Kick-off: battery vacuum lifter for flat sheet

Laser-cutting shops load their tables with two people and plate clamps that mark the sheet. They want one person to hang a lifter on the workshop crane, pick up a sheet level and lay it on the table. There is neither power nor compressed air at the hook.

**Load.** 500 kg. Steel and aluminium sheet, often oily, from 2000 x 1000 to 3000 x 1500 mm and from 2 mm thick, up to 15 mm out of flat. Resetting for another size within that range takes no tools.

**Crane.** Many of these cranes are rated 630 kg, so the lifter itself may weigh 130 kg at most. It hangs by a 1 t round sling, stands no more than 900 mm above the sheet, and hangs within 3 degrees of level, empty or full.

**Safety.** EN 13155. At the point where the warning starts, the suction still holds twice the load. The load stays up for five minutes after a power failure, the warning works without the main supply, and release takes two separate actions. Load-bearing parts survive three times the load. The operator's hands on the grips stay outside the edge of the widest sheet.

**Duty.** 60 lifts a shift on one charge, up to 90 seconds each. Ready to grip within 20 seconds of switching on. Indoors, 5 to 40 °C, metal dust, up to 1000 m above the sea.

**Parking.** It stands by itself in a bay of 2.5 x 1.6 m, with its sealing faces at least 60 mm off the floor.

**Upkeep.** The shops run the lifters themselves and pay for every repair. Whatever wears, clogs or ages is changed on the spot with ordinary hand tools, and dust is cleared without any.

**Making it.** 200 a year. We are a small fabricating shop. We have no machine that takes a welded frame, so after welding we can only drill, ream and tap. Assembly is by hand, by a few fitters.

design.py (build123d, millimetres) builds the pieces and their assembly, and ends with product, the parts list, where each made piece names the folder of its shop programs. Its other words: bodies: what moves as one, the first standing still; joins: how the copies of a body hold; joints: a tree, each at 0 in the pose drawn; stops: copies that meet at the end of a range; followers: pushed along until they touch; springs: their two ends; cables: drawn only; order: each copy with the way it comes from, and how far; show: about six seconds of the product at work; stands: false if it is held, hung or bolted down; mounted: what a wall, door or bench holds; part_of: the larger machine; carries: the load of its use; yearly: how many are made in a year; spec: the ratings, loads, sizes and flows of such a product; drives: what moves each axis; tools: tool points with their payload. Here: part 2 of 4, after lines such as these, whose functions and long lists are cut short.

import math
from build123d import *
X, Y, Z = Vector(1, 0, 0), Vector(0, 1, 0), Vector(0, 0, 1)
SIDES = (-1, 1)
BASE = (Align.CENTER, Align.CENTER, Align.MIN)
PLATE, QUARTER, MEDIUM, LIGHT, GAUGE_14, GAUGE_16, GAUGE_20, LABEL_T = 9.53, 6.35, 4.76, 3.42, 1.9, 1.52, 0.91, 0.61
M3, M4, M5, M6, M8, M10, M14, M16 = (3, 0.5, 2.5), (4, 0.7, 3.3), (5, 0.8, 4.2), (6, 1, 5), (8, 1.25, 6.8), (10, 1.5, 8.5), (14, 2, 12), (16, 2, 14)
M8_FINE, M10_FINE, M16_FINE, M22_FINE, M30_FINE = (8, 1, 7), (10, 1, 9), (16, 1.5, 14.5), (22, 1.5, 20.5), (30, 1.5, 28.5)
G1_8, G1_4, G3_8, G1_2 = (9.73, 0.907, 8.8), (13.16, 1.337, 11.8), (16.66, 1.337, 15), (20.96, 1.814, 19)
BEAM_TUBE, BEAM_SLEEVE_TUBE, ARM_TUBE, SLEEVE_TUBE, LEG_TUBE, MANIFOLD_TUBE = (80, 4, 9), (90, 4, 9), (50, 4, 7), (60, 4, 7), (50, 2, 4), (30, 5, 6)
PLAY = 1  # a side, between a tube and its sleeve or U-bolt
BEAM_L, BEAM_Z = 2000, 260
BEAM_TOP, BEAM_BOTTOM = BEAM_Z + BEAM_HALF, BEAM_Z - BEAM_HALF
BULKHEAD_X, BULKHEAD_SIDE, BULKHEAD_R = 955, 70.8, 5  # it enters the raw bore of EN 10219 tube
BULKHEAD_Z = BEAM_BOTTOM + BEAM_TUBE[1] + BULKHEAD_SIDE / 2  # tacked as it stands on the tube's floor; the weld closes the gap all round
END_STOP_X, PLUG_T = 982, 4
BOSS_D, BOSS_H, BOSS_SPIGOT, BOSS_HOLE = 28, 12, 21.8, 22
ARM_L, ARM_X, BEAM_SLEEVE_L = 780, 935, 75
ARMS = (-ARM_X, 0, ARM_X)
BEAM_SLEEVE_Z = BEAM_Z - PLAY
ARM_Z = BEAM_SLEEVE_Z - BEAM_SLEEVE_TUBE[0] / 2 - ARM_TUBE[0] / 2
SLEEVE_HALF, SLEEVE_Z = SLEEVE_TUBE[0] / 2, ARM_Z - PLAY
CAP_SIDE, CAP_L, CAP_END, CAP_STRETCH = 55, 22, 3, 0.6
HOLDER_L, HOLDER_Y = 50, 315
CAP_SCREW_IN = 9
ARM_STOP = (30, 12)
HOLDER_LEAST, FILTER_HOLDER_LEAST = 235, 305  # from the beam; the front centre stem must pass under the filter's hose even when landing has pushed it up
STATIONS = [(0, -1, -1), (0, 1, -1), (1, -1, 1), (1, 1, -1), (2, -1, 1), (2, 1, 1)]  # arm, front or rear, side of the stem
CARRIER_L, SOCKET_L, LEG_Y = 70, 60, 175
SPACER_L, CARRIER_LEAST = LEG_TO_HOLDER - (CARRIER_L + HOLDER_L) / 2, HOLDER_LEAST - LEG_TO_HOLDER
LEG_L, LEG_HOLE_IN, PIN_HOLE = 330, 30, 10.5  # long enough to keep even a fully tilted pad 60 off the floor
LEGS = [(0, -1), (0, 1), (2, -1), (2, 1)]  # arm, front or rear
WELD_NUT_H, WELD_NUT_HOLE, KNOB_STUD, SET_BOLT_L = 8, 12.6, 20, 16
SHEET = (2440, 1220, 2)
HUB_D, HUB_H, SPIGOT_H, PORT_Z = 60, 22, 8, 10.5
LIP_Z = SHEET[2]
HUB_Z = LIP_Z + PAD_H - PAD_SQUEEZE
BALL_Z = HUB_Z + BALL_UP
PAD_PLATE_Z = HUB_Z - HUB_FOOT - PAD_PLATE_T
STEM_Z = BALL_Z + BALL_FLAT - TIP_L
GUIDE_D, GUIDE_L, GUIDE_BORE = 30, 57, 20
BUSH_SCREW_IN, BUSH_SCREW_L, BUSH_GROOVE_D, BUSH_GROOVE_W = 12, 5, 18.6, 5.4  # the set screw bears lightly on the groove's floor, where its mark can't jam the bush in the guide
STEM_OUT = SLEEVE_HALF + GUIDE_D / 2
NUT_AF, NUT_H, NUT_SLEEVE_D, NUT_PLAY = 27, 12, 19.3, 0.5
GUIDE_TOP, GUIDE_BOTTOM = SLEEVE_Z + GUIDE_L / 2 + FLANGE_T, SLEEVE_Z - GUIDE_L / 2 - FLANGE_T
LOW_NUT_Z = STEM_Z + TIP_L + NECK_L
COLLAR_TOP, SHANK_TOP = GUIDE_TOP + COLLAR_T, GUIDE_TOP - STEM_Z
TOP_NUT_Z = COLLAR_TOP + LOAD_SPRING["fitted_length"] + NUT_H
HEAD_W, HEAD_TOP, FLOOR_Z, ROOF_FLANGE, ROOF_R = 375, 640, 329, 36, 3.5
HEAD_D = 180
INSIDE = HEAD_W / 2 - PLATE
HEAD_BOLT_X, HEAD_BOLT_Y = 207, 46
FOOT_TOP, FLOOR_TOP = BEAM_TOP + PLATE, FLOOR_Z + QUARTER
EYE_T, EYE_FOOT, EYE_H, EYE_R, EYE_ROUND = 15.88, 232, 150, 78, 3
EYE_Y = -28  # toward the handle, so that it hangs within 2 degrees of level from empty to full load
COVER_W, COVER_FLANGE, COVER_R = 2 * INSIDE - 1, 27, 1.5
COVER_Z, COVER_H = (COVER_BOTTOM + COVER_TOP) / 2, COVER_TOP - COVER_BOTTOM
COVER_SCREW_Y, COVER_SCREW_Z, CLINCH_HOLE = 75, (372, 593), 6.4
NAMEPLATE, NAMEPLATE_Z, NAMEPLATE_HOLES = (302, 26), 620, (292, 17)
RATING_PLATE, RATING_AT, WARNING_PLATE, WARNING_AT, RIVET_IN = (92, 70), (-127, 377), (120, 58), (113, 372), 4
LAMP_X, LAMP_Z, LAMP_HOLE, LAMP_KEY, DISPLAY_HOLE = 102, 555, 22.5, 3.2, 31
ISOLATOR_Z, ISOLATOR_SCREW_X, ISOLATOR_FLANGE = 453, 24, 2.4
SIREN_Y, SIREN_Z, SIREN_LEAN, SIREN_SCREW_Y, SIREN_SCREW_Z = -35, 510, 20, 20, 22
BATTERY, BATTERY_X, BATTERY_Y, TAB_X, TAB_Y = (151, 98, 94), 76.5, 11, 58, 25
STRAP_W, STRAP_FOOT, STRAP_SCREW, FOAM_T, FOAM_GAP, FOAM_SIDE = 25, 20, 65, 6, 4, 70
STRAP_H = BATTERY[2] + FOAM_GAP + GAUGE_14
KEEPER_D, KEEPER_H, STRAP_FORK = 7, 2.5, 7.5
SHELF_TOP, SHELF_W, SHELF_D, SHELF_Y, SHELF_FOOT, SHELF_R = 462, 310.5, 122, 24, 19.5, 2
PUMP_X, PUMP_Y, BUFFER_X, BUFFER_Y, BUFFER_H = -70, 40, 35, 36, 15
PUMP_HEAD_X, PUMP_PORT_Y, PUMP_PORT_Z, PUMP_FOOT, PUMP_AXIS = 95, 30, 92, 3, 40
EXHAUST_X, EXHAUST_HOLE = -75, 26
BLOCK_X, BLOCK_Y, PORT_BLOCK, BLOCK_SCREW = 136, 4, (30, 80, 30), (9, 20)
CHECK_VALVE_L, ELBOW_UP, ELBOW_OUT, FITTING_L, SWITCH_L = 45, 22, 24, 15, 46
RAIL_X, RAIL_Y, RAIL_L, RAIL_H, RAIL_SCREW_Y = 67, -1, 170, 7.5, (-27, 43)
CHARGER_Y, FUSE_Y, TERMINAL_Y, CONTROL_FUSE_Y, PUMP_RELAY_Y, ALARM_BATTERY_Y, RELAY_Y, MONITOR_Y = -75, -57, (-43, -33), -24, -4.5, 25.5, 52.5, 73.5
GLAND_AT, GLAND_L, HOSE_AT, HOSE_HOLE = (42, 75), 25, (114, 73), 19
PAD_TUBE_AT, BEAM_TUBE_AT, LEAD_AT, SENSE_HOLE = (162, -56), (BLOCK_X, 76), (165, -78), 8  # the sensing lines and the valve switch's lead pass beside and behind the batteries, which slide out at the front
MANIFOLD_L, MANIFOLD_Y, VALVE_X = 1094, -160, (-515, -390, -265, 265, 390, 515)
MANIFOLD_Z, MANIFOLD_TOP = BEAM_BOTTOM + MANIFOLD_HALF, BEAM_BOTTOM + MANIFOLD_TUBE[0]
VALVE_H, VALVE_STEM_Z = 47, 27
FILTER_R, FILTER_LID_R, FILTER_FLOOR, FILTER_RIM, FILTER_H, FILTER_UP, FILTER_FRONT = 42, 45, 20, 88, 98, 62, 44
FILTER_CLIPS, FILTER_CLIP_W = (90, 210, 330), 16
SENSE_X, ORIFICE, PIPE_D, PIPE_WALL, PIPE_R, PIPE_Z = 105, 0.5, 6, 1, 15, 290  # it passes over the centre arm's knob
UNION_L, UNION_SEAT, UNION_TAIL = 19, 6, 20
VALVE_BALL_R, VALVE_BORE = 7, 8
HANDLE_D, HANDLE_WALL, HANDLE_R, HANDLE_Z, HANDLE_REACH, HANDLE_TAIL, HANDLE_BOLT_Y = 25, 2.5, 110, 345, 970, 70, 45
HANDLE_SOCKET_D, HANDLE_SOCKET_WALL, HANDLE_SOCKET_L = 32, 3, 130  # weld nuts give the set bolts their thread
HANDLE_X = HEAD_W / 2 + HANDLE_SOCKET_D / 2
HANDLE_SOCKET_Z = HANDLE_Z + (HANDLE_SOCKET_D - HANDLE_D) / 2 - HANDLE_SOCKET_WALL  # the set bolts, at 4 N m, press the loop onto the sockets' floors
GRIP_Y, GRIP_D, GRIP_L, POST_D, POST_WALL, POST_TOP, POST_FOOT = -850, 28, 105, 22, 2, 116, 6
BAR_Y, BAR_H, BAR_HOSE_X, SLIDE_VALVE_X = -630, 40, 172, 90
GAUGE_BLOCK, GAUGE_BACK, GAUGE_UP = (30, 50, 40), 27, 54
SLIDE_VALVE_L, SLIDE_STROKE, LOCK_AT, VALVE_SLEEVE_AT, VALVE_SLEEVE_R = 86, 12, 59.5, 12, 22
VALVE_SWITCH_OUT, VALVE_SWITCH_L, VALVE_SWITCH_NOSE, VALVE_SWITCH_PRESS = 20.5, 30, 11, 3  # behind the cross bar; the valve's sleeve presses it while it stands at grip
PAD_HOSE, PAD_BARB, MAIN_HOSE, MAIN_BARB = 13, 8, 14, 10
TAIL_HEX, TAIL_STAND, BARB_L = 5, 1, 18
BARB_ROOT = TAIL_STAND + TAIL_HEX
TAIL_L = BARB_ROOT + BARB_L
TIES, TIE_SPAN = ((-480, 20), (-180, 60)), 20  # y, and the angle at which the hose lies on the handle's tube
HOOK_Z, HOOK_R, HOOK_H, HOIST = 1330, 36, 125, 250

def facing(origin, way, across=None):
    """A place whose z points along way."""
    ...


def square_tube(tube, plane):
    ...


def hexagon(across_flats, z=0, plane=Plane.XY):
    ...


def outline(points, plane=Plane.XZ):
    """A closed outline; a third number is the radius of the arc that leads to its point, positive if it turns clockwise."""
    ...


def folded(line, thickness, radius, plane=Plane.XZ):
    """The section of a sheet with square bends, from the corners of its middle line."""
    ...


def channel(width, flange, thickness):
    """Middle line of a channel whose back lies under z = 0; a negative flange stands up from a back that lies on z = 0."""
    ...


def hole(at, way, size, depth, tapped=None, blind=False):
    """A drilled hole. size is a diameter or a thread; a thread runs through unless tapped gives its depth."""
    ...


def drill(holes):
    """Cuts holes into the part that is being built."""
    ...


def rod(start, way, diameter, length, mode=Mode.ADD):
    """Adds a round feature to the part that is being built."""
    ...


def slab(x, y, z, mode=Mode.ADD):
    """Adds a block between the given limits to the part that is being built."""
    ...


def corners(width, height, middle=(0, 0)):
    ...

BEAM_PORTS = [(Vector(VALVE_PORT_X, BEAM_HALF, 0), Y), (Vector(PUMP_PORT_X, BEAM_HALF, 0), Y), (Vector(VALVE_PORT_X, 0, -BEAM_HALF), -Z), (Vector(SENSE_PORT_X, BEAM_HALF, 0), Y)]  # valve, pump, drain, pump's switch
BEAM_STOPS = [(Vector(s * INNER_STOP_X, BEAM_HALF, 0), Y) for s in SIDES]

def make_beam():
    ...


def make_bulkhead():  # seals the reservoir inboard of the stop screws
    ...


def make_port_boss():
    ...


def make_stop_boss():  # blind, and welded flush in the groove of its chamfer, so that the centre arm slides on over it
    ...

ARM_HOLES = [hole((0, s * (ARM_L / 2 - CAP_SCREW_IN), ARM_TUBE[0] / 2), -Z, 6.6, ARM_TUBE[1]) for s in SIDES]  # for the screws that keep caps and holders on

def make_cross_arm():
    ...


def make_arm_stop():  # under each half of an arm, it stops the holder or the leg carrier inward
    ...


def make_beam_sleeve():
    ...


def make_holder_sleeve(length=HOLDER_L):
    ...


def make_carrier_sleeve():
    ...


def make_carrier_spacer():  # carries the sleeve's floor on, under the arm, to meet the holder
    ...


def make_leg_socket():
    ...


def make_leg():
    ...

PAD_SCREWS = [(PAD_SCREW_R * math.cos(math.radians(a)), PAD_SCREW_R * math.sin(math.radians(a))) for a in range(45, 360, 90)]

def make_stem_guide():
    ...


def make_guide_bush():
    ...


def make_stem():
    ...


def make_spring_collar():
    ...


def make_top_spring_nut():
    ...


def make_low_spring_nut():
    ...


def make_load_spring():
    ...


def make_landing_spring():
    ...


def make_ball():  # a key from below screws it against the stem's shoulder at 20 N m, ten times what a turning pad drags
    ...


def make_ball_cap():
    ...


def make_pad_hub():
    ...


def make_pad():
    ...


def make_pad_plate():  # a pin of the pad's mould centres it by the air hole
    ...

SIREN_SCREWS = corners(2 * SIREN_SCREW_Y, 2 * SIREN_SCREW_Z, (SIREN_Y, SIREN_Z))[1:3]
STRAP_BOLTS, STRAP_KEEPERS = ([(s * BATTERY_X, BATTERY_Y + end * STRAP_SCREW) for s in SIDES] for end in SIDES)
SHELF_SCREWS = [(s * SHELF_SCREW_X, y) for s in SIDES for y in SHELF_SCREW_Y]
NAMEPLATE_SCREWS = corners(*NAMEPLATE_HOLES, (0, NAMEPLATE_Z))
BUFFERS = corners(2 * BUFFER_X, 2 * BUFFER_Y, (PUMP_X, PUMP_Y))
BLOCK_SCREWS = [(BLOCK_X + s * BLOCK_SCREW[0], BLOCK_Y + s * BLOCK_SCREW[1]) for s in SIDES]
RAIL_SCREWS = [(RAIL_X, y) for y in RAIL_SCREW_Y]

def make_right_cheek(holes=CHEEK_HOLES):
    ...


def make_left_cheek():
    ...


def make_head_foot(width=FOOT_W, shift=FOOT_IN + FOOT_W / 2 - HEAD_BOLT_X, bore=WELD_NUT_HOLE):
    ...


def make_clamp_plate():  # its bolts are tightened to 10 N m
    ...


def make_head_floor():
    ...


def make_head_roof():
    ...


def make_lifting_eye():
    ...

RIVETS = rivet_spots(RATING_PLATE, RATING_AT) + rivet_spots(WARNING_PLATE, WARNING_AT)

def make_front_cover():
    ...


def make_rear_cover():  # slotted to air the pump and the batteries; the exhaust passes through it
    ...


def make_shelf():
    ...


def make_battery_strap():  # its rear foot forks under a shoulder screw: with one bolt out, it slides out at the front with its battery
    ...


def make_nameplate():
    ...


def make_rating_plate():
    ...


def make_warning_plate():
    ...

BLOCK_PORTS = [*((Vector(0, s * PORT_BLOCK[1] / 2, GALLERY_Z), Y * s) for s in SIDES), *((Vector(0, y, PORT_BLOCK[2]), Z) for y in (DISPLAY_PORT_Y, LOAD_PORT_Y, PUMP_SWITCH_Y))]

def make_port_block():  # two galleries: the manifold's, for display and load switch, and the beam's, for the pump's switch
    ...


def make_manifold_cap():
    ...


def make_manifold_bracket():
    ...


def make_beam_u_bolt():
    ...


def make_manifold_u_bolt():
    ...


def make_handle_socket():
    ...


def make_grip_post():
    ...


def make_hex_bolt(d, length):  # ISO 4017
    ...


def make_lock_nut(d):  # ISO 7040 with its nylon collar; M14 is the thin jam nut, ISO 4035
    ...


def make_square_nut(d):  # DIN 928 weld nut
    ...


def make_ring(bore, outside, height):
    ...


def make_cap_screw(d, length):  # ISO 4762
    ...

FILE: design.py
def make_button_screw(d, length):  # ISO 7380
    head, key = {3: (5.7, 2), 5: (9.5, 3)}[d]
    with BuildPart() as screw:
        revolve(outline([(0, -length), (d / 2, -length), (d / 2, 0), (head / 2, 0), (head / 2, 0.08 * d), (0.4 * d, 0.55 * d, -d), (0, 0.55 * d)]), Axis.Z)
        extrude(hexagon(key, 0.55 * d), -0.35 * d, mode=Mode.SUBTRACT)
    return screw.part


def make_pad_screw():  # ISO 10642 M5x12
    with BuildPart() as screw:
        revolve(outline([(0, -12), (2.5, -12), (2.5, -3.1), (5.6, 0), (0, 0)]), Axis.Z)
        extrude(hexagon(3), -2, mode=Mode.SUBTRACT)
    return screw.part


def make_bush_screw():  # ISO 4026 M5x5
    with BuildPart() as screw:
        rod((0, 0, 0), -Z, M5[0], BUSH_SCREW_L)
        extrude(hexagon(2.5), -2, mode=Mode.SUBTRACT)
    return screw.part


def make_strap_keeper():  # DIN 923 shoulder screw
    with BuildPart() as screw:
        rod((0, 0, 0), -Z, M5[0], 7)
        rod((0, 0, 0), Z, KEEPER_D, KEEPER_H)
        rod((0, 0, KEEPER_H), Z, 11, 2.7)
        slab((-6, 6), (-0.6, 0.6), (KEEPER_H + 1.4, KEEPER_H + 2.7), Mode.SUBTRACT)
    return screw.part


def make_clinch_nut():
    with BuildPart() as nut:
        revolve(outline([(2.5, -0.9), (CLINCH_HOLE / 2, -0.9), (CLINCH_HOLE / 2, 0), (4.35, 0), (4.35, 2), (2.5, 2)]), Axis.Z)
    return nut.part


def make_rivet():
    grip = GAUGE_16 + LABEL_T
    with BuildPart() as rivet:
        revolve(outline([(0, -grip - 1.5), (2.2, -grip, -2.4), (1.25, -grip), (1.25, 0), (2.2, 0), (0, 1.5, -2.4)]), Axis.Z)
    return rivet.part


def make_weld_nut():  # DIN 929 M10
    with BuildPart() as nut:
        extrude(hexagon(17), WELD_NUT_H)
        rod((0, 0, 0), -Z, 12.5, 1.1)
        rod((0, 0, -1.1), Z, M10[0], WELD_NUT_H + 1.1, Mode.SUBTRACT)
    return nut.part


def make_star_knob():  # DIN 6336; the stud's tip is the origin
    with BuildPart() as knob:
        with BuildSketch(Plane.XY.offset(KNOB_STUD + 13)):
            Circle(20)
            with PolarLocations(24, 7):
                Circle(7, mode=Mode.SUBTRACT)
        extrude(amount=13)
        revolve(outline([(0, KNOB_STUD + 13), (17, KNOB_STUD + 13), (21, KNOB_STUD + 17), (21, KNOB_STUD + 22), (17, KNOB_STUD + 26), (0, KNOB_STUD + 26)]), Axis.Z, mode=Mode.INTERSECT)
        rod((0, 0, KNOB_STUD), Z, 18, 13)
        rod((0, 0, 0), Z, M10[0], KNOB_STUD)
    return knob.part


def make_leg_pin():  # its sprung ball, which stands out to 11.7 behind the 10.5 hole, is drawn pressed in
    with BuildPart() as pin:
        revolve(outline([(0, -68), (4, -68), (5, -66), (5, 0), (8, 0), (8, 3), (4, 5), (4, 8), (0, 9)]), Axis.Z)
        with Locations((0, 3.2, -63)):
            Sphere(2)
    return pin.part


def make_arm_cap():
    with BuildPart() as cap:
        with BuildSketch(Plane.XY.offset(CAP_END)):
            RectangleRounded(CAP_SIDE, CAP_SIDE, 4)
        extrude(amount=-CAP_L)
        fillet(cap.edges().group_by(Axis.Z)[-1], 1.5)
        with BuildSketch():
            RectangleRounded(ARM_TUBE[0] - CAP_STRETCH, ARM_TUBE[0] - CAP_STRETCH, ARM_TUBE[2])
        extrude(amount=-CAP_L, mode=Mode.SUBTRACT)
        rod((0, 0, -CAP_SCREW_IN), Y, 10.5, CAP_SIDE, Mode.SUBTRACT)  # punched for the stop screw's head, which seats on the steel
    return cap.part


def make_beam_plug():  # its ribs are drawn as the bore bends them
    side, wall, radius = BEAM_TUBE
    bore = side - 2 * wall
    with BuildPart() as plug:
        with BuildSketch():
            RectangleRounded(side, side, radius)
        extrude(amount=PLUG_T)
        extrude(square_tube((bore - 3, 2, radius - wall - 1.5), Plane.XY), -10)
        for depth in (3, 6, 9):
            extrude(square_tube((bore + 0.04, 2.5, radius - wall), Plane.XY.offset(-depth)), -1)
    return plug.part


def make_tube_plug():
    with BuildPart() as plug:
        rod((0, 0, 0), Z, HANDLE_D, 3)
        rod((0, 0, 0), -Z, HANDLE_D - 2 * HANDLE_WALL + 0.6, 12)
    return plug.part


def make_grommet(bore, seat, wall):
    with BuildPart() as grommet:
        r, rim = seat / 2, seat / 2 + 2
        revolve(outline([(bore / 2, -1.5), (rim, -1.5), (rim, 0), (r, 0), (r, wall), (rim, wall), (r, wall + 1.5), (bore / 2, wall + 1.5)]), Axis.Z)
    return grommet.part


def make_grip():
    r, bore = GRIP_D / 2, POST_D / 2 - 0.4  # stretched over the post
    with BuildPart() as grip:
        revolve(outline([(bore, 3 - GRIP_L), (r - 1.5, 3 - GRIP_L), (r, -GRIP_L / 2, -700), (r - 0.5, 0), (r - 3.5, 3, -3), (r - 6, 3), (r - 6, 2), (0, 2), (0, 0), (bore, 0)]), Axis.Z)
    return grip.part


def make_cable_tie():  # round the handle tube and the hose that lies beside it along x
    with BuildPart() as tie:
        with BuildSketch():
            for more, mode in ((1, Mode.ADD), (0, Mode.SUBTRACT)):
                big, small = HANDLE_D / 2 + more, MAIN_HOSE / 2 + 0.5 + more
                lean = math.asin((big - small) / TIE_SPAN)
                sin, cos = math.sin(lean), math.cos(lean)
                add(outline([(-big, 0, -big), (big * sin, -big * cos, -big), (TIE_SPAN + small * sin, -small * cos), (TIE_SPAN + small * sin, small * cos, -small), (big * sin, big * cos)], Plane.XY), mode=mode)
        extrude(amount=2, both=True)
    return tie.part


# ---------------------------------------------------------------- bought: vacuum parts

def make_hose_tail(thread, across_flats, barb, bore):
    """The origin lies on the face of the port; the sealant leaves the hexagon standing off it."""
    top = BARB_ROOT
    with BuildPart() as tail:
        teeth = [p for k in range(3) for p in ((barb / 2 - 0.3, top + 3 + 5 * k), (barb / 2 + 0.3, top + 3.2 + 5 * k))]
        revolve(outline([(0, -8), (thread[0] / 2, -8), (thread[0] / 2, top), (barb / 2 - 0.3, top), *teeth, (barb / 2 - 0.3, TAIL_L), (0, TAIL_L)]), Axis.Z)
        extrude(hexagon(across_flats, TAIL_STAND), TAIL_HEX)
        rod((0, 0, -8), Z, bore, TAIL_L + 8, Mode.SUBTRACT)
    return tail.part


def make_hose_clip(hose, barb):  # drawn with the wall of the hose that it squeezes on the barb
    with BuildPart() as clip:
        Cylinder(hose / 2 + 0.7, 9, align=BASE)
        rod((-7, hose / 2 + 3.4, 4.5), X, 6.5, 13)
        extrude(hexagon(6, 6, Plane((0, hose / 2 + 3.4, 4.5), x_dir=Y, z_dir=X)), 4)
        Cylinder(barb / 2 + 0.3, 9, align=BASE, mode=Mode.SUBTRACT)
    return clip.part


def make_drain_plug():
    with BuildPart() as plug:
        extrude(hexagon(19, 1), 6)
        rod((0, 0, -9), Z, G3_8[0], 10)
    return plug.part


BALL_VALVE_HOLES = [hole((0, 0, VALVE_H), -Z, G1_4, 10)]


def make_ball_valve():
    with BuildPart() as valve:
        revolve(outline([(0, -6), (G1_4[0] / 2, -6), (G1_4[0] / 2, 7), (8.5, 7), (8.5, 17), (8.5, 37, -34), (8.5, VALVE_H), (0, VALVE_H)]), Axis.Z)
        for z in (7, VALVE_H - 9):
            extrude(hexagon(17.5, z), 9)
        rod((0, 0, VALVE_STEM_Z), -X, 12, 15)
        rod((0, 0, -6), Z, VALVE_BORE, VALVE_H, Mode.SUBTRACT)
        drill(BALL_VALVE_HOLES)
        rod((-15, 0, VALVE_STEM_Z), X, 6.1, 15, Mode.SUBTRACT)
        with Locations((0, 0, VALVE_STEM_Z)):
            Sphere(VALVE_BALL_R + 0.02, mode=Mode.SUBTRACT)
    return valve.part


def make_valve_lever():  # with its stem and ball
    with BuildPart() as lever:
        Sphere(VALVE_BALL_R)
        Cylinder(VALVE_BORE / 2, 2 * VALVE_BALL_R, mode=Mode.SUBTRACT)
        extrude(outline([(-15.2, -7), (-15.2, 9), (-27, 23), (-28, 58), (-31, 58), (-30, 22), (-17.2, 8), (-17.2, -7)]), 6, both=True)
        extrude(hexagon(8, 17.2, Plane((0, 0, 0), x_dir=Y, z_dir=-X)), 4)
        rod((-5.2, 0, 0), -X, 6, 18)
    return lever.part


FILTER_HOLES = [hole((0, -FILTER_FRONT, FILTER_UP), Y, G3_8, 10)]


def make_filter():  # an upright can; lid and element lift out in front of the head
    r, lid = FILTER_R, FILTER_LID_R
    with BuildPart() as canister:
        revolve(outline([(0, FILTER_FLOOR), (r - 10, FILTER_FLOOR), (r, FILTER_FLOOR + 10, -10), (r, FILTER_RIM - 3), (lid - 1, FILTER_RIM - 3), (lid - 1, FILTER_RIM - 1), (r + 1, FILTER_RIM - 1), (r + 1, FILTER_RIM),
                         (lid, FILTER_RIM), (lid, FILTER_H - 3), (lid - 3, FILTER_H, -3), (0, FILTER_H)]), Axis.Z)
        revolve(outline([(0, FILTER_FLOOR + 2), (r - 10, FILTER_FLOOR + 2), (r - 2, FILTER_FLOOR + 10), (r - 2, FILTER_H - 2), (0, FILTER_H - 2)]), Axis.Z, mode=Mode.SUBTRACT)
        rod((0, 0, 6), Z, 27, FILTER_FLOOR - 6)
        rod((0, 0, -6), Z, G3_8[0], 12)
        rod((0, -FILTER_FRONT, FILTER_UP), Y, 26, 11)
        rod((0, 0, -6), Z, 11, FILTER_FLOOR + 10, Mode.SUBTRACT)
        rod((0, -FILTER_FRONT, FILTER_UP), Y, 11, 16, Mode.SUBTRACT)
        drill(FILTER_HOLES)
    return canister.part


def make_filter_clip():  # wire toggle that hooks over the lid
    half, wire_r, hinge = FILTER_CLIP_W / 2, 1.2, FILTER_FLOOR + 18
    bow = [(FILTER_R + 2.5, hinge), (FILTER_LID_R + 5, FILTER_RIM - 8), (FILTER_LID_R + 4, FILTER_H + wire_r), (FILTER_R - 4, FILTER_H + wire_r)]
    path = [Vector(r, -half, z) for r, z in bow] + [Vector(r, half, z) for r, z in bow[::-1]]
    with BuildPart() as clip:
        with BuildLine():
            FilletPolyline(*path, radius=4)
        with BuildSketch(Plane(path[0], z_dir=path[1] - path[0])):
            Circle(wire_r)
        sweep()
        slab((FILTER_R, FILTER_R + 5), (-half - 2, half + 2), (hinge - 7, hinge + 4))
    return clip.part


def make_sense_fitting(thread=G1_8, across_flats=11, throat=4):
    with BuildPart() as fitting:
        rod((0, 0, -5), Z, thread[0], 6)
        extrude(hexagon(across_flats, 1), 8)
        rod((0, 0, 9), Z, 9, FITTING_L - 9)
        rod((0, 0, -4), Z, 4, FITTING_L + 4, Mode.SUBTRACT)
        rod((0, 0, -5), Z, throat, 1, Mode.SUBTRACT)
    return fitting.part


def union_end(stand):
    """Adds the hexagon, nut and pipe seat of an ISO 8434-1 cutting-ring end, 6 LL, to the part that is being built."""
    extrude(hexagon(12, stand), 5 - stand)
    rod((0, 0, 5), Z, M10_FINE[0], 3)
    extrude(hexagon(12, 8), UNION_L - 8)
    rod((0, 0, UNION_SEAT), Z, PIPE_D, UNION_L - UNION_SEAT, Mode.SUBTRACT)


def make_throttle_union():
    with BuildPart() as union:
        rod((0, 0, -5), Z, G1_8[0], 6)
        union_end(1)
        rod((0, 0, -4), Z, 4, UNION_SEAT + 4, Mode.SUBTRACT)
        rod((0, 0, -5), Z, ORIFICE, 1, Mode.SUBTRACT)
    return union.part


def make_floor_union():  # takes the pipe under the head's floor, and the 4 mm tube above it
    with BuildPart() as union:
        rod((0, 0, 0), -Z, M10_FINE[0], 9)
        rod((0, 0, 0), -Z, 8.5, UNION_TAIL)
        union_end(0)
        rod((0, 0, -UNION_TAIL), Z, 4, UNION_TAIL + UNION_SEAT, Mode.SUBTRACT)
    return union.part


SLIDE_VALVE_HOLES = [hole((0, 0, SLIDE_VALVE_L), -Z, G1_2, 14)]


def make_slide_valve():
    with BuildPart() as valve:
        rod((0, 0, -17), Z, G1_2[0], 17)
        extrude(hexagon(27), VALVE_SLEEVE_AT)
        rod((0, 0, VALVE_SLEEVE_AT), Z, 22, 56)
        extrude(hexagon(27, 68), SLIDE_VALVE_L - 68)
        rod((0, 0, -17), Z, 10, SLIDE_VALVE_L + 17, Mode.SUBTRACT)
        drill(SLIDE_VALVE_HOLES)
        rod((0, -11, LOCK_AT), Y, 6.1, 5.5, Mode.SUBTRACT)
    return valve.part


def make_valve_sleeve():
    length, r = 56 - SLIDE_STROKE, VALVE_SLEEVE_R
    with BuildPart() as sleeve:
        revolve(outline([(11.05, 0), (r - 0.5, 0), (r, 0.5), (r, 8), (r, length - 12, 40), (r, length - 6), (r - 6, length, -6), (11.05, length)]), Axis.Z)
    return sleeve.part


def make_lock_button():  # stands in the sleeve's way until it is pressed
    with BuildPart() as button:
        Cylinder(3, 5, align=BASE)
    return button.part


def make_valve_switch():  # its shoulder seats on the back of the cross bar
    with BuildPart() as switch:
        revolve(outline([(0, -VALVE_SWITCH_L), (5, -VALVE_SWITCH_L), (5, 0), (M8_FINE[0] / 2, 0), (M8_FINE[0] / 2, VALVE_SWITCH_NOSE - 0.5), (M8_FINE[0] / 2 - 0.5, VALVE_SWITCH_NOSE), (0, VALVE_SWITCH_NOSE)]), Axis.Z)
        for s in SIDES:
            slab((s * 4, s * 5), (-5, 5), (-VALVE_SWITCH_L, 8 - VALVE_SWITCH_L), Mode.SUBTRACT)  # spanner flats
        rod((0, 0, -1), Z, 4.1, VALVE_SWITCH_NOSE + 1, Mode.SUBTRACT)
    return switch.part


def make_switch_plunger():
    with BuildPart() as plunger:
        rod((0, 0, 0), Z, 4, MEDIUM + VALVE_SLEEVE_AT)
        chamfer(plunger.edges().sort_by(Axis.Z)[-1], 0.3)
    return plunger.part


ELBOW_HOLES = [hole((ELBOW_OUT, 0, ELBOW_UP), -X, G3_8, 10)]


def make_elbow():
    with BuildPart() as elbow:
        rod((0, 0, -11), Z, G1_2[0], 21)
        extrude(hexagon(24, -12, Plane((0, 0, ELBOW_UP), x_dir=Y, z_dir=X)), ELBOW_OUT + 12)
        rod((0, 0, 2), Z, 23, ELBOW_UP - 2)
        rod((0, 0, -11), Z, 11, ELBOW_UP + 16, Mode.SUBTRACT)
        rod((0, 0, ELBOW_UP), X, 11, ELBOW_OUT, Mode.SUBTRACT)
        drill(ELBOW_HOLES)
    return elbow.part


def make_gauge_case():  # the dial looks along z; the stem points to -y
    with BuildPart() as case:
        revolve(outline([(0, -12), (31, -12), (31, 10), (33.5, 10), (33.5, 16), (31.5, 18), (29, 18), (29, 10), (0, 10)]), Axis.Z)
        slab((-7, 7), (-30, -GAUGE_UP + 12), (-7, 7))
        rod((0, -30, 0), -Y, G1_4[0], GAUGE_UP - 22)
        extrude(hexagon(19, 0, Plane((0, 3 - GAUGE_UP, 0), x_dir=X, z_dir=Y)), 9)
    return case.part


def make_gauge_dial():  # ticks from 0 to -100 kPa over 270 degrees
    with BuildPart() as dial:
        Cylinder(29, 1, align=BASE)
        with BuildSketch(Plane.XY.offset(1)):
            with PolarLocations(24.5, 21, -45, 270, endpoint=True):
                Rectangle(3, 0.6)
            with PolarLocations(23, 6, -45, 270, endpoint=True):
                Rectangle(6, 1)
        extrude(amount=-0.4, mode=Mode.SUBTRACT)
    return dial.part


def make_gauge_needle():
    with BuildPart() as needle:
        Cylinder(3, 2.5, align=BASE)
        extrude(outline([(-1.8, -14), (1.8, -14), (0.4, 23), (-0.4, 23)], Plane.XY.offset(1.5)), 1, dir=Z)
    return needle.part


def make_gauge_glass():
    with BuildPart() as glass:
        Cylinder(29, 2, align=BASE)
    return glass.part


CHECK_VALVE_HOLES = [hole((0, 0, CHECK_VALVE_L), -Z, G3_8, 11)]


def make_check_valve():  # screwed straight into the beam, so that a torn pump hose loses no vacuum; a strainer guards its seat
    with BuildPart() as valve:
        rod((0, 0, -10), Z, G3_8[0], 12)
        extrude(hexagon(22, 2), CHECK_VALVE_L - 2)
        rod((0, 0, 12), Z, 27, 20)
        rod((0, 0, -10), Z, 11, CHECK_VALVE_L, Mode.SUBTRACT)
        drill(CHECK_VALVE_HOLES)
    return valve.part


def make_vacuum_switch():
    with BuildPart() as switch:
        rod((0, 0, -7), Z, G1_8[0], 8)
        extrude(hexagon(24, 1), 16)
        revolve(outline([(0, 17), (12, 17), (12, SWITCH_L - 10), (6, SWITCH_L), (0, SWITCH_L)]), Axis.Z)
    return switch.part


PUMP_HOLES = [hole((PUMP_HEAD_X, PUMP_PORT_Y, PUMP_PORT_Z), -X, G3_8, 12), hole((EXHAUST_X, 42, PUMP_PORT_Z), -Y, G1_4, 10)]


def make_pump():  # motor in the middle, a crankcase and a diaphragm head at each end
    with BuildPart() as pump:
        rod((-52, 0, PUMP_AXIS), X, 58, 104)
        for s in SIDES:
            rod((s * 52, 0, PUMP_AXIS), X * s, 76, 48)
            slab((s * 52, s * PUMP_HEAD_X), (-34, 34), (PUMP_AXIS, 78))
            slab((s * 50, s * PUMP_HEAD_X), (-42, 42), (78, 105))
            for x, y in corners(30, 70, (s * 72, 0)):
                rod((x, y, 105), Z, 8, 3)
            rod((-52, s * 18, PUMP_PORT_Z), X, 12, 104)
            slab((s * BUFFER_X - 8, s * BUFFER_X + 8), (-44, 44), (0, PUMP_FOOT))
            slab((s * BUFFER_X - 8, s * BUFFER_X + 8), (-16, 16), (0, 18))
            slab((s * 8 - 3, s * 8 + 3), (-33, -26), (37, 43))  # terminals
        for x, y in corners(2 * BUFFER_X, 2 * BUFFER_Y):
            rod((x, y, 0), Z, 5.5, PUMP_FOOT, Mode.SUBTRACT)
        drill(PUMP_HOLES)
        rod((-36, 0, PUMP_AXIS), X, 41, 72, Mode.SUBTRACT)
        rod((-90, 0, PUMP_AXIS), X, 10.05, 180, Mode.SUBTRACT)
        for s in SIDES:
            rod((s * 60, 0, PUMP_AXIS), X * s, 60, 26, Mode.SUBTRACT)
            for y, z in corners(26, 26, (0, PUMP_AXIS)):  # crankcase vents
                rod((s * 80, y, z), X * s, 10, 20, Mode.SUBTRACT)
    return pump.part


def make_pump_rotor():  # armature and shaft, with an eccentric for each diaphragm
    with BuildPart() as rotor:
        rod((-89.9, 0, 0), X, 10, 179.8)
        rod((-35, 0, 0), X, 40, 52)
        rod((20, 0, 0), X, 22, 14)
        for s in SIDES:
            rod((s * 66, 0, s * 4), X * s, 26, 14)
    return rotor.part


def make_silencer():  # it stands out through the rear cover
    with BuildPart() as silencer:
        rod((0, 0, -8), Z, G1_4[0], 9)
        extrude(hexagon(16, 1), 7)
        rod((0, 0, 8), Z, 13, 14)
        rod((0, 0, -8), Z, 8, 30, Mode.SUBTRACT)
    return silencer.part


BUFFER_HOLES = [hole((0, 0, 0), Z, M5, 7), hole((0, 0, BUFFER_H), -Z, M5, 6)]


def make_buffer():
    with BuildPart() as buffer:
        Cylinder(7.5, BUFFER_H, align=BASE)
        drill(BUFFER_HOLES)
    return buffer.part


# ---------------------------------------------------------------- bought: electrics

def make_battery():
    with BuildPart() as battery:
        Box(*BATTERY, align=BASE)
        fillet(battery.edges().filter_by(Axis.Z), 4)
        for s in SIDES:
            slab((TAB_X - 4, TAB_X + 4), (s * TAB_Y - 3.2, s * TAB_Y + 3.2), (BATTERY[2], BATTERY[2] + 8))
    return battery.part


def make_battery_pad():  # lines the strap, which squeezes it by a third
    with BuildPart() as pad:
        extrude(folded(channel(BATTERY[1] + 2 * FOAM_GAP, FOAM_SIDE, FOAM_T), FOAM_T, 0.5), STRAP_W / 2, both=True)
    return pad.part


def make_rail():  # EN 60715 TS 35 x 7.5
    with BuildPart() as rail:
        top = RAIL_H - 0.5
        extrude(folded([(-17.5, top), (-13, top), (-13, 0.5), (13, 0.5), (13, top), (17.5, top)], 1, 0.4), RAIL_L / 2, both=True)
        for y in RAIL_SCREW_Y:
            rod((0, y - RAIL_Y, 0), Z, 5.5, 1, Mode.SUBTRACT)
    return rail.part


DEVICE_L, SHOULDER, ALARM_BATTERY_H = 68, 30, 102


def make_rail_device(width, middle, height, entries, shoulder=SHOULDER):
    """A housing that hooks under the rail's flanges, with wire entries on its shoulders. The origin lies on the rail."""
    with BuildPart() as device:
        slab((-DEVICE_L / 2, DEVICE_L / 2), (-width / 2, width / 2), (-3, shoulder))
        if height:
            slab((-middle / 2, middle / 2), (1 - width / 2, width / 2 - 1), (shoulder, shoulder + height))
        slab((-17.5, 17.5), (-width, width), (-1, 0), Mode.SUBTRACT)
        slab((-16.9, 16.9), (-width, width), (-3, 0), Mode.SUBTRACT)
        for x, y in entries:
            rod((x, y, shoulder), -Z, 4.5, 3, Mode.SUBTRACT)
    return device.part


def make_fuse_holder():
    return make_rail_device(17.5, 36, 26, corners(54, 8))


def make_battery_monitor():
    return make_rail_device(17.5, 44, 28, corners(54, 8))


def make_alarm_battery():  # a cell of 96 x 25 x 62 stands in it
    return make_rail_device(29, 0, 0, [(-27, 0)], ALARM_BATTERY_H)


def make_alarm_charger():
    return make_rail_device(17.5, 40, 30, corners(54, 8))


def make_control_fuse():
    return make_rail_device(8, 30, 14, [(-27, 0), (-20, 0), (27, 0)])


def make_terminal_block():
    return make_rail_device(9.5, 0, 0, [(x, 0) for x in range(-28, 29, 14)])


def make_relay(width=23.5):
    return make_rail_device(width, 28, 36, corners(40, 12) + corners(58, 12))


def make_pump_relay():
    return make_relay(30)


def make_lamp():  # 22 mm pilot lamp; the origin lies under its bezel
    with BuildPart() as lamp:
        revolve(outline([(0, -40), (10, -40), (10, -16), (M22_FINE[0] / 2, -16), (M22_FINE[0] / 2, 0), (14.5, 0), (14.5, 5), (13.5, 5), (13.5, 10), (0, 14, -25)]), Axis.Z)
    return lamp.part


def make_legend_holder():
    with BuildPart() as holder:
        with BuildSketch():
            Circle(15.5)
            with Locations((0, -18)):
                Rectangle(31, 36)
            Circle(LAMP_HOLE / 2, mode=Mode.SUBTRACT)
        extrude(amount=1)
        slab((-1.5, 1.5), (LAMP_HOLE / 2, LAMP_HOLE / 2 + 1.6), (-1.4, 0))
        slab((-15.5, 15.5), (-36, -19), (1, 3))
        slab((-13.5, 13.5), (-33, -22), (2, 3), Mode.SUBTRACT)
    return holder.part


def make_legend_card():
    with BuildPart() as card:
        slab((-13.5, 13.5), (-33, -22), (2, 3))
    return card.part


def make_display():  # digital vacuum switch, 30 mm square, in its panel adapter
    with BuildPart() as display:
        with BuildSketch():
            RectangleRounded(37, 37, 3)
        extrude(amount=6)
        slab((-15, 15), (-15, 15), (-34, 0))
        slab((-13, 13), (-6, 13), (5, 6), Mode.SUBTRACT)
        for x in (-9, 0, 9):
            slab((x - 3, x + 3), (-14, -10), (6, 7))
        rod((0, -7, -34), -Z, 9, 8)
    return display.part


def make_display_window():
    with BuildPart() as window:
        slab((-13, 13), (-6, 13), (5, 6))
    return window.part


def make_display_clip():
    with BuildPart() as clip:
        Box(37, 37, 12, align=BASE)
        Box(30, 30, 12, align=BASE, mode=Mode.SUBTRACT)
    return clip.part


ISOLATOR_HOLES = [hole((s * ISOLATOR_SCREW_X, 0, 0), Z, M4, 9.5) for s in SIDES]


def make_isolator_plate():
    with BuildPart() as plate:
        with BuildSketch():
            RectangleRounded(66, 66, 3)
        extrude(amount=6)
        rod((0, 0, 6), Z, 63, 5)
        rod((0, 0, 0), Z, 8.2, 11, Mode.SUBTRACT)
        drill(ISOLATOR_HOLES)
    return plate.part


def make_isolator_knob():
    with BuildPart() as knob:
        revolve(outline([(0, -12), (4, -12), (4, 11.2), (29, 11.2), (29, 18), (26, 21, -3), (0, 21)]), Axis.Z)
        with BuildSketch(Plane.XY.offset(21)):
            SlotOverall(52, 15)
        extrude(amount=16, taper=5)
        rod((20, -10, 28), Y, 6, 20, Mode.SUBTRACT)  # for a padlock
    return knob.part


def make_isolator_block():
    with BuildPart() as block:
        slab((-30, 30), (-21, 21), (-ISOLATOR_FLANGE, 0))
        slab((-19, 19), (-21, 21), (-46, 0))
        rod((0, 0, 0), -Z, 8.2, 12, Mode.SUBTRACT)
        for s in SIDES:
            rod((s * ISOLATOR_SCREW_X, 0, 0), -Z, 4.5, ISOLATOR_FLANGE, Mode.SUBTRACT)
    return block.part


SIREN_RIM = Plane((-46, 0, 39)).rotated((0, -SIREN_LEAN, 0))
SIREN_BASE_HOLES = [hole((0, y - SIREN_Y, z - SIREN_Z), -X, M4, 12) for y, z in SIREN_SCREWS]


def make_siren_base():
    rise = math.tan(math.radians(SIREN_LEAN))
    with BuildPart() as base:
        extrude(outline([(0, -36), (0, 39 + 46 * rise), (-80, 39 - 34 * rise), (-52, -36)]), 33, both=True)
        with BuildSketch(SIREN_RIM):
            RectangleRounded(82, 72, 6)
        extrude(amount=-9)
        drill(SIREN_BASE_HOLES)
        rod((0, 0, 0), -X, 14, 2, Mode.SUBTRACT)  # cable entry
    return base.part


def make_beacon_lens():
    with BuildPart() as lens:
        with Locations(SIREN_RIM.location):
            Cone(35, 32, 45, align=BASE)
            with Locations(facing((22, 0, 72), X)):
                Cylinder(29, 9, align=BASE)
    return lens.part


def make_siren_horn():
    with BuildPart() as horn:
        with Locations(SIREN_RIM.location * Pos(-6, 0, 45)):
            Cone(23, 20, 74, align=BASE)
        fillet(horn.edges().sort_by(Axis.Z)[-1], 9)
    return horn.part


def make_gland():
    with BuildPart() as gland:
        revolve(outline([(0, -8), (8, -8), (8, 5.5), (10.6, 5.5), (10.6, 19), (7.6, GLAND_L), (0, GLAND_L)]), Axis.Z)
        extrude(hexagon(19), 3.5)
        rod((0, 0, -8), Z, 8, GLAND_L + 8, Mode.SUBTRACT)
    return gland.part


def make_charging_plug():
    with BuildPart() as plug:
        revolve(outline([(0, 0), (4, 0), (6, 14), (6, 36), (0, 36)]), Axis.Z)
    return plug.part


# ---------------------------------------------------------------- what it works with

def make_handset():
    with BuildPart() as handset:
        with BuildSketch():
            RectangleRounded(72, 205, 8)
        extrude(amount=42)
        fillet(handset.edges().group_by(Axis.Z)[-1], 4)
        slab((-26, -6), (38, 78), (41, 42), Mode.SUBTRACT)
        with Locations((0, -10, 42)), GridLocations(20, 26, 3, 3):
            Box(13, 15, 2, align=BASE)
        rod((26, 100, 36), Y, 12, 10)
    return handset.part


def make_sheet():
    with BuildPart() as sheet:
        Box(*SHEET, align=BASE)
    return sheet.part


def make_hook_block():
    with BuildPart() as block:
        revolve(outline([(12.1, 0), (28, 0), (34, 8), (34, 50), (0, 50), (0, 36), (20.1, 36), (20.1, 20), (12.1, 20)]), Axis.Z)
    return block.part


def make_hook():  # its bowl carries the sling at the origin
    back = math.radians(50)
    neck_r = HOOK_R * math.cos(back) / (1 - math.cos(back))
    neck_top = HOOK_R + (HOOK_R + neck_r) * math.sin(back)
    with BuildPart() as hook:
        with BuildLine(Plane.YZ):
            CenterArc((0, HOOK_R), HOOK_R, 180, 230)
            CenterArc((neck_r, neck_top), neck_r, 230, -50)
        with BuildSketch(Plane((0, -HOOK_R, HOOK_R))):
            Circle(12)
        sweep()
        rod((0, 0, neck_top), Z, 24, HOOK_H + 20 - neck_top)
        rod((0, 0, HOOK_H + 20), Z, 40, 15)
    return hook.part


# ---------------------------------------------------------------- places

def turned(side):
    return Rot(0, 0, 0 if side > 0 else 180)


def point(place, x=0, y=0, z=0):
    return (place * Pos(x, y, z)).position


def heading(place):
    return point(place, z=1) - place.position


def on_front(x, z, out=0):
    return facing((x, -HEAD_D / 2 - out, z), -Y)


def behind_front(x, z, inward=0):
    return facing((x, GAUGE_16 + inward - HEAD_D / 2, z), Y)


BEAM_SLEEVES = [Pos(x, -PLAY, BEAM_SLEEVE_Z) for x in ARMS]
HOLDERS = [Pos(ARMS[arm] - side * PLAY, end * HOLDER_Y, SLEEVE_Z) * turned(side) for arm, end, side in STATIONS]
GUIDES = [place * Pos(STEM_OUT, 0, 0) for place in HOLDERS]
PADS = [place * Pos(0, 0, -SLEEVE_Z) for place in GUIDES]
CARRIERS = [Pos(ARMS[arm] + (arm - 1) * PLAY, end * LEG_Y, SLEEVE_Z) * turned(1 - arm) for arm, end in LEGS]
SOCKETS = [place * Pos(SLEEVE_TUBE[0], 0, 0) for place in CARRIERS]
SPACERS = [Pos(place.position + Vector(0, end * (CARRIER_L + SPACER_L) / 2, -SLEEVE_HALF)) for place, (arm, end) in zip(CARRIERS, LEGS)]
PINS = [facing(place.position - Y * end * SLEEVE_HALF, -Y * end) for place, (arm, end) in zip(SOCKETS, LEGS)]  # drawn out toward the beam, away from the holder's knob

LEAST = [CARRIER_LEAST, CARRIER_LEAST, FILTER_HOLDER_LEAST, HOLDER_LEAST, CARRIER_LEAST, CARRIER_LEAST]  # how near the beam the innermost sleeve of each half arm comes
ARM_STOPS = [facing((ARMS[arm], end * (least - ((CARRIER_L if ARMS[arm] else HOLDER_L) + ARM_STOP[1]) / 2), ARM_Z - ARM_TUBE[0] / 2), -Z) for (arm, end, side), least in zip(STATIONS, LEAST)]
NUT_SEATS = [*(place * facing((0, -BEAM_SLEEVE_TUBE[0] / 2, 0), -Y) for place in BEAM_SLEEVES), *(place * facing((-SLEEVE_HALF, 0, 0), -X) for place in HOLDERS + CARRIERS)]
CLAMP_TIPS = [place * Pos(0, 0, -SLEEVE_TUBE[1] - 2 * PLAY) for place in NUT_SEATS]
BOSSES, STOP_BOSSES = ([facing(at + Z * BEAM_Z, out) for at, out in spots] for spots in (BEAM_PORTS, BEAM_STOPS))
HEAD_BOLTS = corners(2 * HEAD_BOLT_X, 2 * HEAD_BOLT_Y)
COVER_SCREWS = [(s, end * COVER_SCREW_Y, z) for end in SIDES for s in SIDES for z in COVER_SCREW_Z]
HANDLE_BOLTS = corners(2 * HANDLE_X, 2 * HANDLE_BOLT_Y)
HEAD_NUT_SEATS = [*(Pos(x, y, FOOT_TOP) for x, y in HEAD_BOLTS), *(Pos(x, y, HANDLE_SOCKET_Z + HANDLE_SOCKET_D / 2) * Rot(0, 0, 90) for x, y in HANDLE_BOLTS)]
ARM_SCREWS = [h["at"] + Vector(x, 0, ARM_Z) for x in ARMS for h in ARM_HOLES]
STRAPS = [facing((s * BATTERY_X, BATTERY_Y, FLOOR_TOP + STRAP_H), Z, Y) for s in SIDES]
VALVES = [Pos(x, MANIFOLD_Y, MANIFOLD_TOP) for x in VALVE_X]
FILTER = Pos(0, MANIFOLD_Y, MANIFOLD_TOP)
SLIDE_VALVE = facing((SLIDE_VALVE_X, BAR_Y, HANDLE_Z), -Y)
GAUGE_SEAT = Pos(SLIDE_VALVE_X, BAR_Y + MEDIUM, HANDLE_Z)
GAUGE = facing(point(GAUGE_SEAT, 0, GAUGE_BACK, GAUGE_BLOCK[2] / 2 + GAUGE_UP), -Y)
PUMP = Pos(PUMP_X, PUMP_Y, SHELF_TOP + BUFFER_H)
CHECK_VALVE, THROTTLE = (BOSSES[k] * Pos(0, 0, BOSS_H) for k in (1, 3))
ELBOW = SLIDE_VALVE * Pos(0, 0, SLIDE_VALVE_L)
*FITTINGS, LOAD_SWITCH, VACUUM_SWITCH = (facing(at + Vector(BLOCK_X, BLOCK_Y, SHELF_TOP), out) for at, out in BLOCK_PORTS)
FLOOR_UNION = facing((*PAD_TUBE_AT, FLOOR_Z), -Z)
VALVE_SWITCH = SLIDE_VALVE * Pos(VALVE_SWITCH_OUT, 0, -MEDIUM)
SIREN = Pos(-HEAD_W / 2, SIREN_Y, SIREN_Z)
GLAND = facing((*GLAND_AT, FLOOR_Z), -Z)
PLUG = facing((335, 205, LIP_Z + 6), Vector(-2, 1, 0).normalized(), Z)
PAD_TAILS = [*(place * Pos(0, 0, VALVE_H) for place in VALVES), *(place * facing((-HUB_D / 2, 0, HUB_Z + PORT_Z), -X, -Y) for place in PADS)]
MAIN_TAILS = [FILTER * facing((0, -FILTER_FRONT, FILTER_UP), -Y), GAUGE_SEAT * facing((0, GAUGE_BLOCK[1], 0), Y),
              ELBOW * facing((ELBOW_OUT, 0, ELBOW_UP), X), BOSSES[0] * Pos(0, 0, BOSS_H),
              CHECK_VALVE * Pos(0, 0, CHECK_VALVE_L), PUMP * facing((PUMP_HEAD_X, PUMP_PORT_Y, PUMP_PORT_Z), X)]
CLIP_SEAT = Pos(0, 0, BARB_ROOT + 4)
RAIL_TOP = SHELF_TOP + RAIL_H

if __name__ == "__main__":
    bulkhead, port_boss, cross_arm, beam_sleeve, holder_sleeve = make_bulkhead(), make_port_boss(), make_cross_arm(), make_beam_sleeve(), make_holder_sleeve()
    carrier_sleeve, leg_socket, leg, leg_pin, weld_nut, star_knob = make_carrier_sleeve(), make_leg_socket(), make_leg(), make_leg_pin(), make_weld_nut(), make_star_knob()
    stem_guide, guide_bush, stem, load_spring, landing_spring = make_stem_guide(), make_guide_bush(), make_stem(), make_load_spring(), make_landing_spring()
    top_spring_nut, low_spring_nut, spring_collar, bush_screw = make_top_spring_nut(), make_low_spring_nut(), make_spring_collar(), make_bush_screw()
    ball, ball_cap, pad_hub, pad, pad_plate, pad_screw = make_ball(), make_ball_cap(), make_pad_hub(), make_pad(), make_pad_plate(), make_pad_screw()
    arm_cap, beam_plug, tube_plug, grip, grip_post = make_arm_cap(), make_beam_plug(), make_tube_plug(), make_grip(), make_grip_post()
    head_foot, clamp_plate, battery, battery_strap, buffer = make_head_foot(), make_clamp_plate(), make_battery(), make_battery_strap(), make_buffer()
    manifold_cap, bracket, beam_u_bolt, manifold_u_bolt = make_manifold_cap(), make_manifold_bracket(), make_beam_u_bolt(), make_manifold_u_bolt()
    ball_valve, valve_lever, filter_clip, cable_tie = make_ball_valve(), make_valve_lever(), make_filter_clip(), make_cable_tie()
    sense_fitting, vacuum_switch, small_grommet = make_sense_fitting(), make_vacuum_switch(), make_grommet(4.5, SENSE_HOLE, QUARTER)
    pad_tail, main_tail, pad_clip, main_clip = make_hose_tail(G1_4, 15, PAD_BARB, 5.5), make_hose_tail(G3_8, 18, MAIN_BARB, 7.5), make_hose_clip(PAD_HOSE, PAD_BARB), make_hose_clip(MAIN_HOSE, MAIN_BARB)
    lamp, lamp_nut, legend_holder, legend_card = make_lamp(), make_ring(M22_FINE[0], 30, 8), make_legend_holder(), make_legend_card()
    terminal_block, clinch_nut, rivet = make_terminal_block(), make_clinch_nut(), make_rivet()
    head_bolt, set_bolt, shelf_bolt = make_hex_bolt(10, 110), make_hex_bolt(10, SET_BOLT_L), make_hex_bolt(5, 12)
    arm_stop, handle_socket, battery_pad = make_arm_stop(), make_handle_socket(), make_battery_pad()
    stop_boss, carrier_spacer, strap_keeper, strap_bolt = make_stop_boss(), make_carrier_spacer(), make_strap_keeper(), make_cap_screw(5, 12)
    nut_6, nut_8, nut_14, square_6, square_8, washer_10 = make_lock_nut(6), make_lock_nut(8), make_lock_nut(14), make_square_nut(6), make_square_nut(8), make_ring(10.5, 20, 2)
    screw_4, screw_5, screw_6, screw_8, siren_screw = make_cap_screw(4, 12), make_cap_screw(5, 8), make_cap_screw(6, 10), make_cap_screw(8, 12), make_cap_screw(4, 20)
    cover_screw, plate_screw = make_button_screw(5, 16), make_button_screw(3, 5)
    assembly = Compound(children=[
        Pos(0, 0, BEAM_Z) * make_beam(),  # Beam-1
        *[facing((s * BULKHEAD_X, 0, BULKHEAD_Z), X * s) * bulkhead for s in SIDES],  # Bulkhead
        *[place * port_boss for place in BOSSES],  # Port boss
        BOSSES[2] * Pos(0, 0, BOSS_H) * make_drain_plug(),  # Drain plug-1
        *[place * stop_boss for place in STOP_BOSSES],  # Stop boss
        *[Pos(s * END_STOP_X, 0, BEAM_TOP) * screw_8 for s in SIDES],  # End stop screw
        *[place * screw_8 for place in STOP_BOSSES],  # End stop screw
        *[facing((s * END_STOP_X, 0, BEAM_TOP - BEAM_TUBE[1]), -Z) * square_8 for s in SIDES],  # End stop nut
        *[facing((s * BEAM_L / 2, 0, BEAM_Z), X * s) * beam_plug for s in SIDES],  # Beam plug
        *[Pos(x, 0, ARM_Z) * cross_arm for x in ARMS],  # Cross arm
        *[place * beam_sleeve for place in BEAM_SLEEVES],  # Beam sleeve
        *[facing((x, end * ARM_L / 2, ARM_Z), Y * end, X * -end) * arm_cap for x in ARMS for end in SIDES],  # Arm cap
        *[Pos(spot) * screw_6 for spot in ARM_SCREWS],  # Arm stop screw
        *[facing(spot - Z * ARM_TUBE[1], -Z) * square_6 for spot in ARM_SCREWS],  # Arm stop nut
        *[place * arm_stop for place in ARM_STOPS],  # Arm stop
        *[place * weld_nut for place in NUT_SEATS + HEAD_NUT_SEATS],  # Weld nut
        *[place * star_knob for place in CLAMP_TIPS[:9]],  # Star knob
        *[place * Pos(0, 0, SET_BOLT_L) * set_bolt for place in CLAMP_TIPS[9:]],  # Carrier bolt
        *[place * carrier_sleeve for place in CARRIERS],  # Carrier sleeve
        *[place * carrier_spacer for place in SPACERS],  # Carrier spacer
        *[place * leg_socket for place in SOCKETS],  # Leg socket
        *[place * Pos(0, 0, -LEG_HOLE_IN) * leg for place in SOCKETS],  # Leg
        *[place * leg_pin for place in PINS],  # Leg pin
        *[place * holder_sleeve for place in HOLDERS],  # Holder sleeve
        *[place * stem_guide for place in GUIDES],  # Stem guide
        *[place * facing(Z * s * GUIDE_L / 2, Z * s) * guide_bush for place in GUIDES for s in SIDES],  # Guide bush
        *[place * facing((BUSH_GROOVE_D / 2 + BUSH_SCREW_L, 0, s * (GUIDE_L / 2 - BUSH_SCREW_IN)), X) * bush_screw for place in GUIDES for s in SIDES],  # Bush screw
        *[place * Pos(0, 0, STEM_Z) * stem for place in PADS],  # Stem
        *[place * Pos(0, 0, LOW_NUT_Z) * low_spring_nut for place in PADS],  # Low spring nut
        *[place * facing(Z * TOP_NUT_Z, -Z) * top_spring_nut for place in PADS],  # Top spring nut
        *[place * Pos(0, 0, TOP_NUT_Z) * nut_14 for place in PADS],  # Lock nut
        *[place * Pos(0, 0, GUIDE_TOP) * spring_collar for place in PADS],  # Spring collar
        *[place * Pos(0, 0, COLLAR_TOP) * load_spring for place in PADS],  # Load spring
        *[place * Pos(0, 0, LOW_NUT_Z + NUT_H) * landing_spring for place in PADS],  # Landing spring
        *[place * Pos(0, 0, BALL_Z) * ball for place in PADS],  # Ball
        *[place * Pos(0, 0, HUB_Z + HUB_H) * ball_cap for place in PADS],  # Ball cap
        *[place * Pos(0, 0, HUB_Z) * pad_hub for place in PADS],  # Pad hub
        *[place * Pos(0, 0, LIP_Z) * pad for place in PADS],  # Pad
        *[place * Pos(0, 0, PAD_PLATE_Z) * pad_plate for place in PADS],  # Pad plate
        *[place * facing((x, y, PAD_PLATE_Z), -Z) * pad_screw for place in PADS for x, y in PAD_SCREWS],  # Pad screw
        facing((-HEAD_W / 2, 0, FOOT_TOP), X) * make_left_cheek(),  # Left cheek-1
        facing((INSIDE, 0, FOOT_TOP), X) * make_right_cheek(),  # Right cheek-1
        *[Pos(s * HEAD_BOLT_X, 0, BEAM_TOP) * turned(s) * head_foot for s in SIDES],  # Head foot
        Pos(0, 0, FLOOR_Z) * make_head_floor(),  # Head floor-1
        facing((0, 0, HEAD_TOP), Z, Y) * make_head_roof(),  # Head roof-1
        facing((0, EYE_Y + EYE_T / 2, HEAD_TOP), -Y) * make_lifting_eye(),  # Lifting eye-1
        *[Pos(s * HEAD_BOLT_X, 0, BEAM_BOTTOM - PLATE) * clamp_plate for s in SIDES],  # Clamp plate
        *[facing((x, y, BEAM_BOTTOM - PLATE - 2), -Z) * head_bolt for x, y in HEAD_BOLTS],  # Head bolt
        *[facing((x, y, BEAM_BOTTOM - PLATE), -Z) * washer_10 for x, y in HEAD_BOLTS],  # Head washer
        *[Pos(s * HANDLE_X, 0, HANDLE_SOCKET_Z) * handle_socket for s in SIDES],  # Handle socket
        on_front(0, COVER_Z) * make_front_cover(),  # Front cover-1
        facing((0, HEAD_D / 2, COVER_Z), Y, -X) * make_rear_cover(),  # Rear cover-1
        *[facing((s * (COVER_W / 2 - GAUGE_16), y, z), X * -s) * clinch_nut for s, y, z in COVER_SCREWS],  # Clinch nut
        *[facing((x, y, SHELF_TOP - GAUGE_14), -Z) * clinch_nut for x, y in RAIL_SCREWS],  # Clinch nut
        *[Pos(x, y, FLOOR_TOP + GAUGE_14) * clinch_nut for x, y in SHELF_SCREWS + STRAP_BOLTS],  # Clinch nut
        *[facing((s * HEAD_W / 2, y, z), X * s) * cover_screw for s, y, z in COVER_SCREWS],  # Cover screw
        on_front(0, NAMEPLATE_Z) * make_nameplate(),  # Nameplate-1
        *[on_front(x, z, GAUGE_20) * plate_screw for x, z in NAMEPLATE_SCREWS],  # Nameplate screw
        on_front(*RATING_AT) * make_rating_plate(),  # Rating plate-1
        on_front(*WARNING_AT) * make_warning_plate(),  # Warning plate-1
        *[on_front(x, z, LABEL_T) * rivet for x, z in RIVETS],  # Rivet
        *[on_front(s * LAMP_X, LAMP_Z) * legend_holder for s in SIDES],  # Legend holder
        *[on_front(s * LAMP_X, LAMP_Z) * legend_card for s in SIDES],  # Legend card
        on_front(-LAMP_X, LAMP_Z, 1) * lamp,  # Red lamp-1
        on_front(LAMP_X, LAMP_Z, 1) * lamp,  # Green lamp-1
        *[behind_front(s * LAMP_X, LAMP_Z) * lamp_nut for s in SIDES],  # Lamp nut
        on_front(0, LAMP_Z) * make_display(),  # Vacuum display-1
        on_front(0, LAMP_Z) * make_display_window(),  # Display window-1
        behind_front(0, LAMP_Z) * make_display_clip(),  # Display clip-1
        on_front(0, ISOLATOR_Z) * make_isolator_plate(),  # Isolator plate-1
        on_front(0, ISOLATOR_Z) * make_isolator_knob(),  # Isolator knob-1
        on_front(0, ISOLATOR_Z, -GAUGE_16) * make_isolator_block(),  # Isolator switch-1
        *[behind_front(s * ISOLATOR_SCREW_X, ISOLATOR_Z, ISOLATOR_FLANGE) * screw_4 for s in SIDES],  # Isolator screw
        SIREN * make_siren_base(),  # Siren base-1
        SIREN * make_beacon_lens(),  # Beacon lens-1
        SIREN * make_siren_horn(),  # Siren horn-1
        *[facing((-INSIDE, y, z), X) * siren_screw for y, z in SIREN_SCREWS],  # Siren screw
        *[Pos(s * BATTERY_X, BATTERY_Y, FLOOR_TOP) * battery for s in SIDES],  # Battery
        *[place * battery_strap for place in STRAPS],  # Battery strap
        *[place * Pos(0, 0, -GAUGE_14) * battery_pad for place in STRAPS],  # Battery pad
        Pos(0, SHELF_Y, SHELF_TOP) * make_shelf(),  # Shelf-1
        *[facing((x, y, FLOOR_Z), -Z) * shelf_bolt for x, y in SHELF_SCREWS],  # Shelf bolt
        *[facing((x, y, FLOOR_Z), -Z) * strap_bolt for x, y in STRAP_BOLTS],  # Strap bolt
        *[Pos(x, y, FLOOR_TOP) * strap_keeper for x, y in STRAP_KEEPERS],  # Strap keeper
        *[facing((x, y, SHELF_TOP - GAUGE_14), -Z) * screw_5 for x, y in BUFFERS + BLOCK_SCREWS],  # Screw M5
        *[Pos(x, y, SHELF_TOP + BUFFER_H + PUMP_FOOT) * screw_5 for x, y in BUFFERS],  # Screw M5
        *[Pos(x, y, SHELF_TOP + 1) * screw_5 for x, y in RAIL_SCREWS],  # Screw M5
        *[Pos(x, y, SHELF_TOP) * buffer for x, y in BUFFERS],  # Pump buffer
        PUMP * make_pump(),  # Vacuum pump-1
        PUMP * Pos(0, 0, PUMP_AXIS) * make_pump_rotor(),  # Pump rotor-1
        PUMP * facing(PUMP_HOLES[1]["at"], Y) * make_silencer(),  # Silencer-1
        Pos(BLOCK_X, BLOCK_Y, SHELF_TOP) * make_port_block(),  # Port block-1
        CHECK_VALVE * make_check_valve(),  # Non-return valve-1
        THROTTLE * make_sense_fitting(G3_8, 18, ORIFICE),  # Throttle fitting-1
        VACUUM_SWITCH * vacuum_switch,  # Vacuum switch-1
        LOAD_SWITCH * vacuum_switch,  # Load switch-1
        Pos(RAIL_X, RAIL_Y, SHELF_TOP) * make_rail(),  # DIN rail-1
        Pos(RAIL_X, FUSE_Y, RAIL_TOP) * make_fuse_holder(),  # Fuse holder-1
        Pos(RAIL_X, CONTROL_FUSE_Y, RAIL_TOP) * make_control_fuse(),  # Control fuse-1
        *[Pos(RAIL_X, y, RAIL_TOP) * terminal_block for y in TERMINAL_Y],  # Terminal block
        Pos(RAIL_X, PUMP_RELAY_Y, RAIL_TOP) * make_pump_relay(),  # Pump relay-1
        Pos(RAIL_X, ALARM_BATTERY_Y, RAIL_TOP) * make_alarm_battery(),  # Alarm battery-1
        Pos(RAIL_X, CHARGER_Y, RAIL_TOP) * make_alarm_charger(),  # Alarm charger-1
        Pos(RAIL_X, RELAY_Y, RAIL_TOP) * make_relay(),  # Relay-1
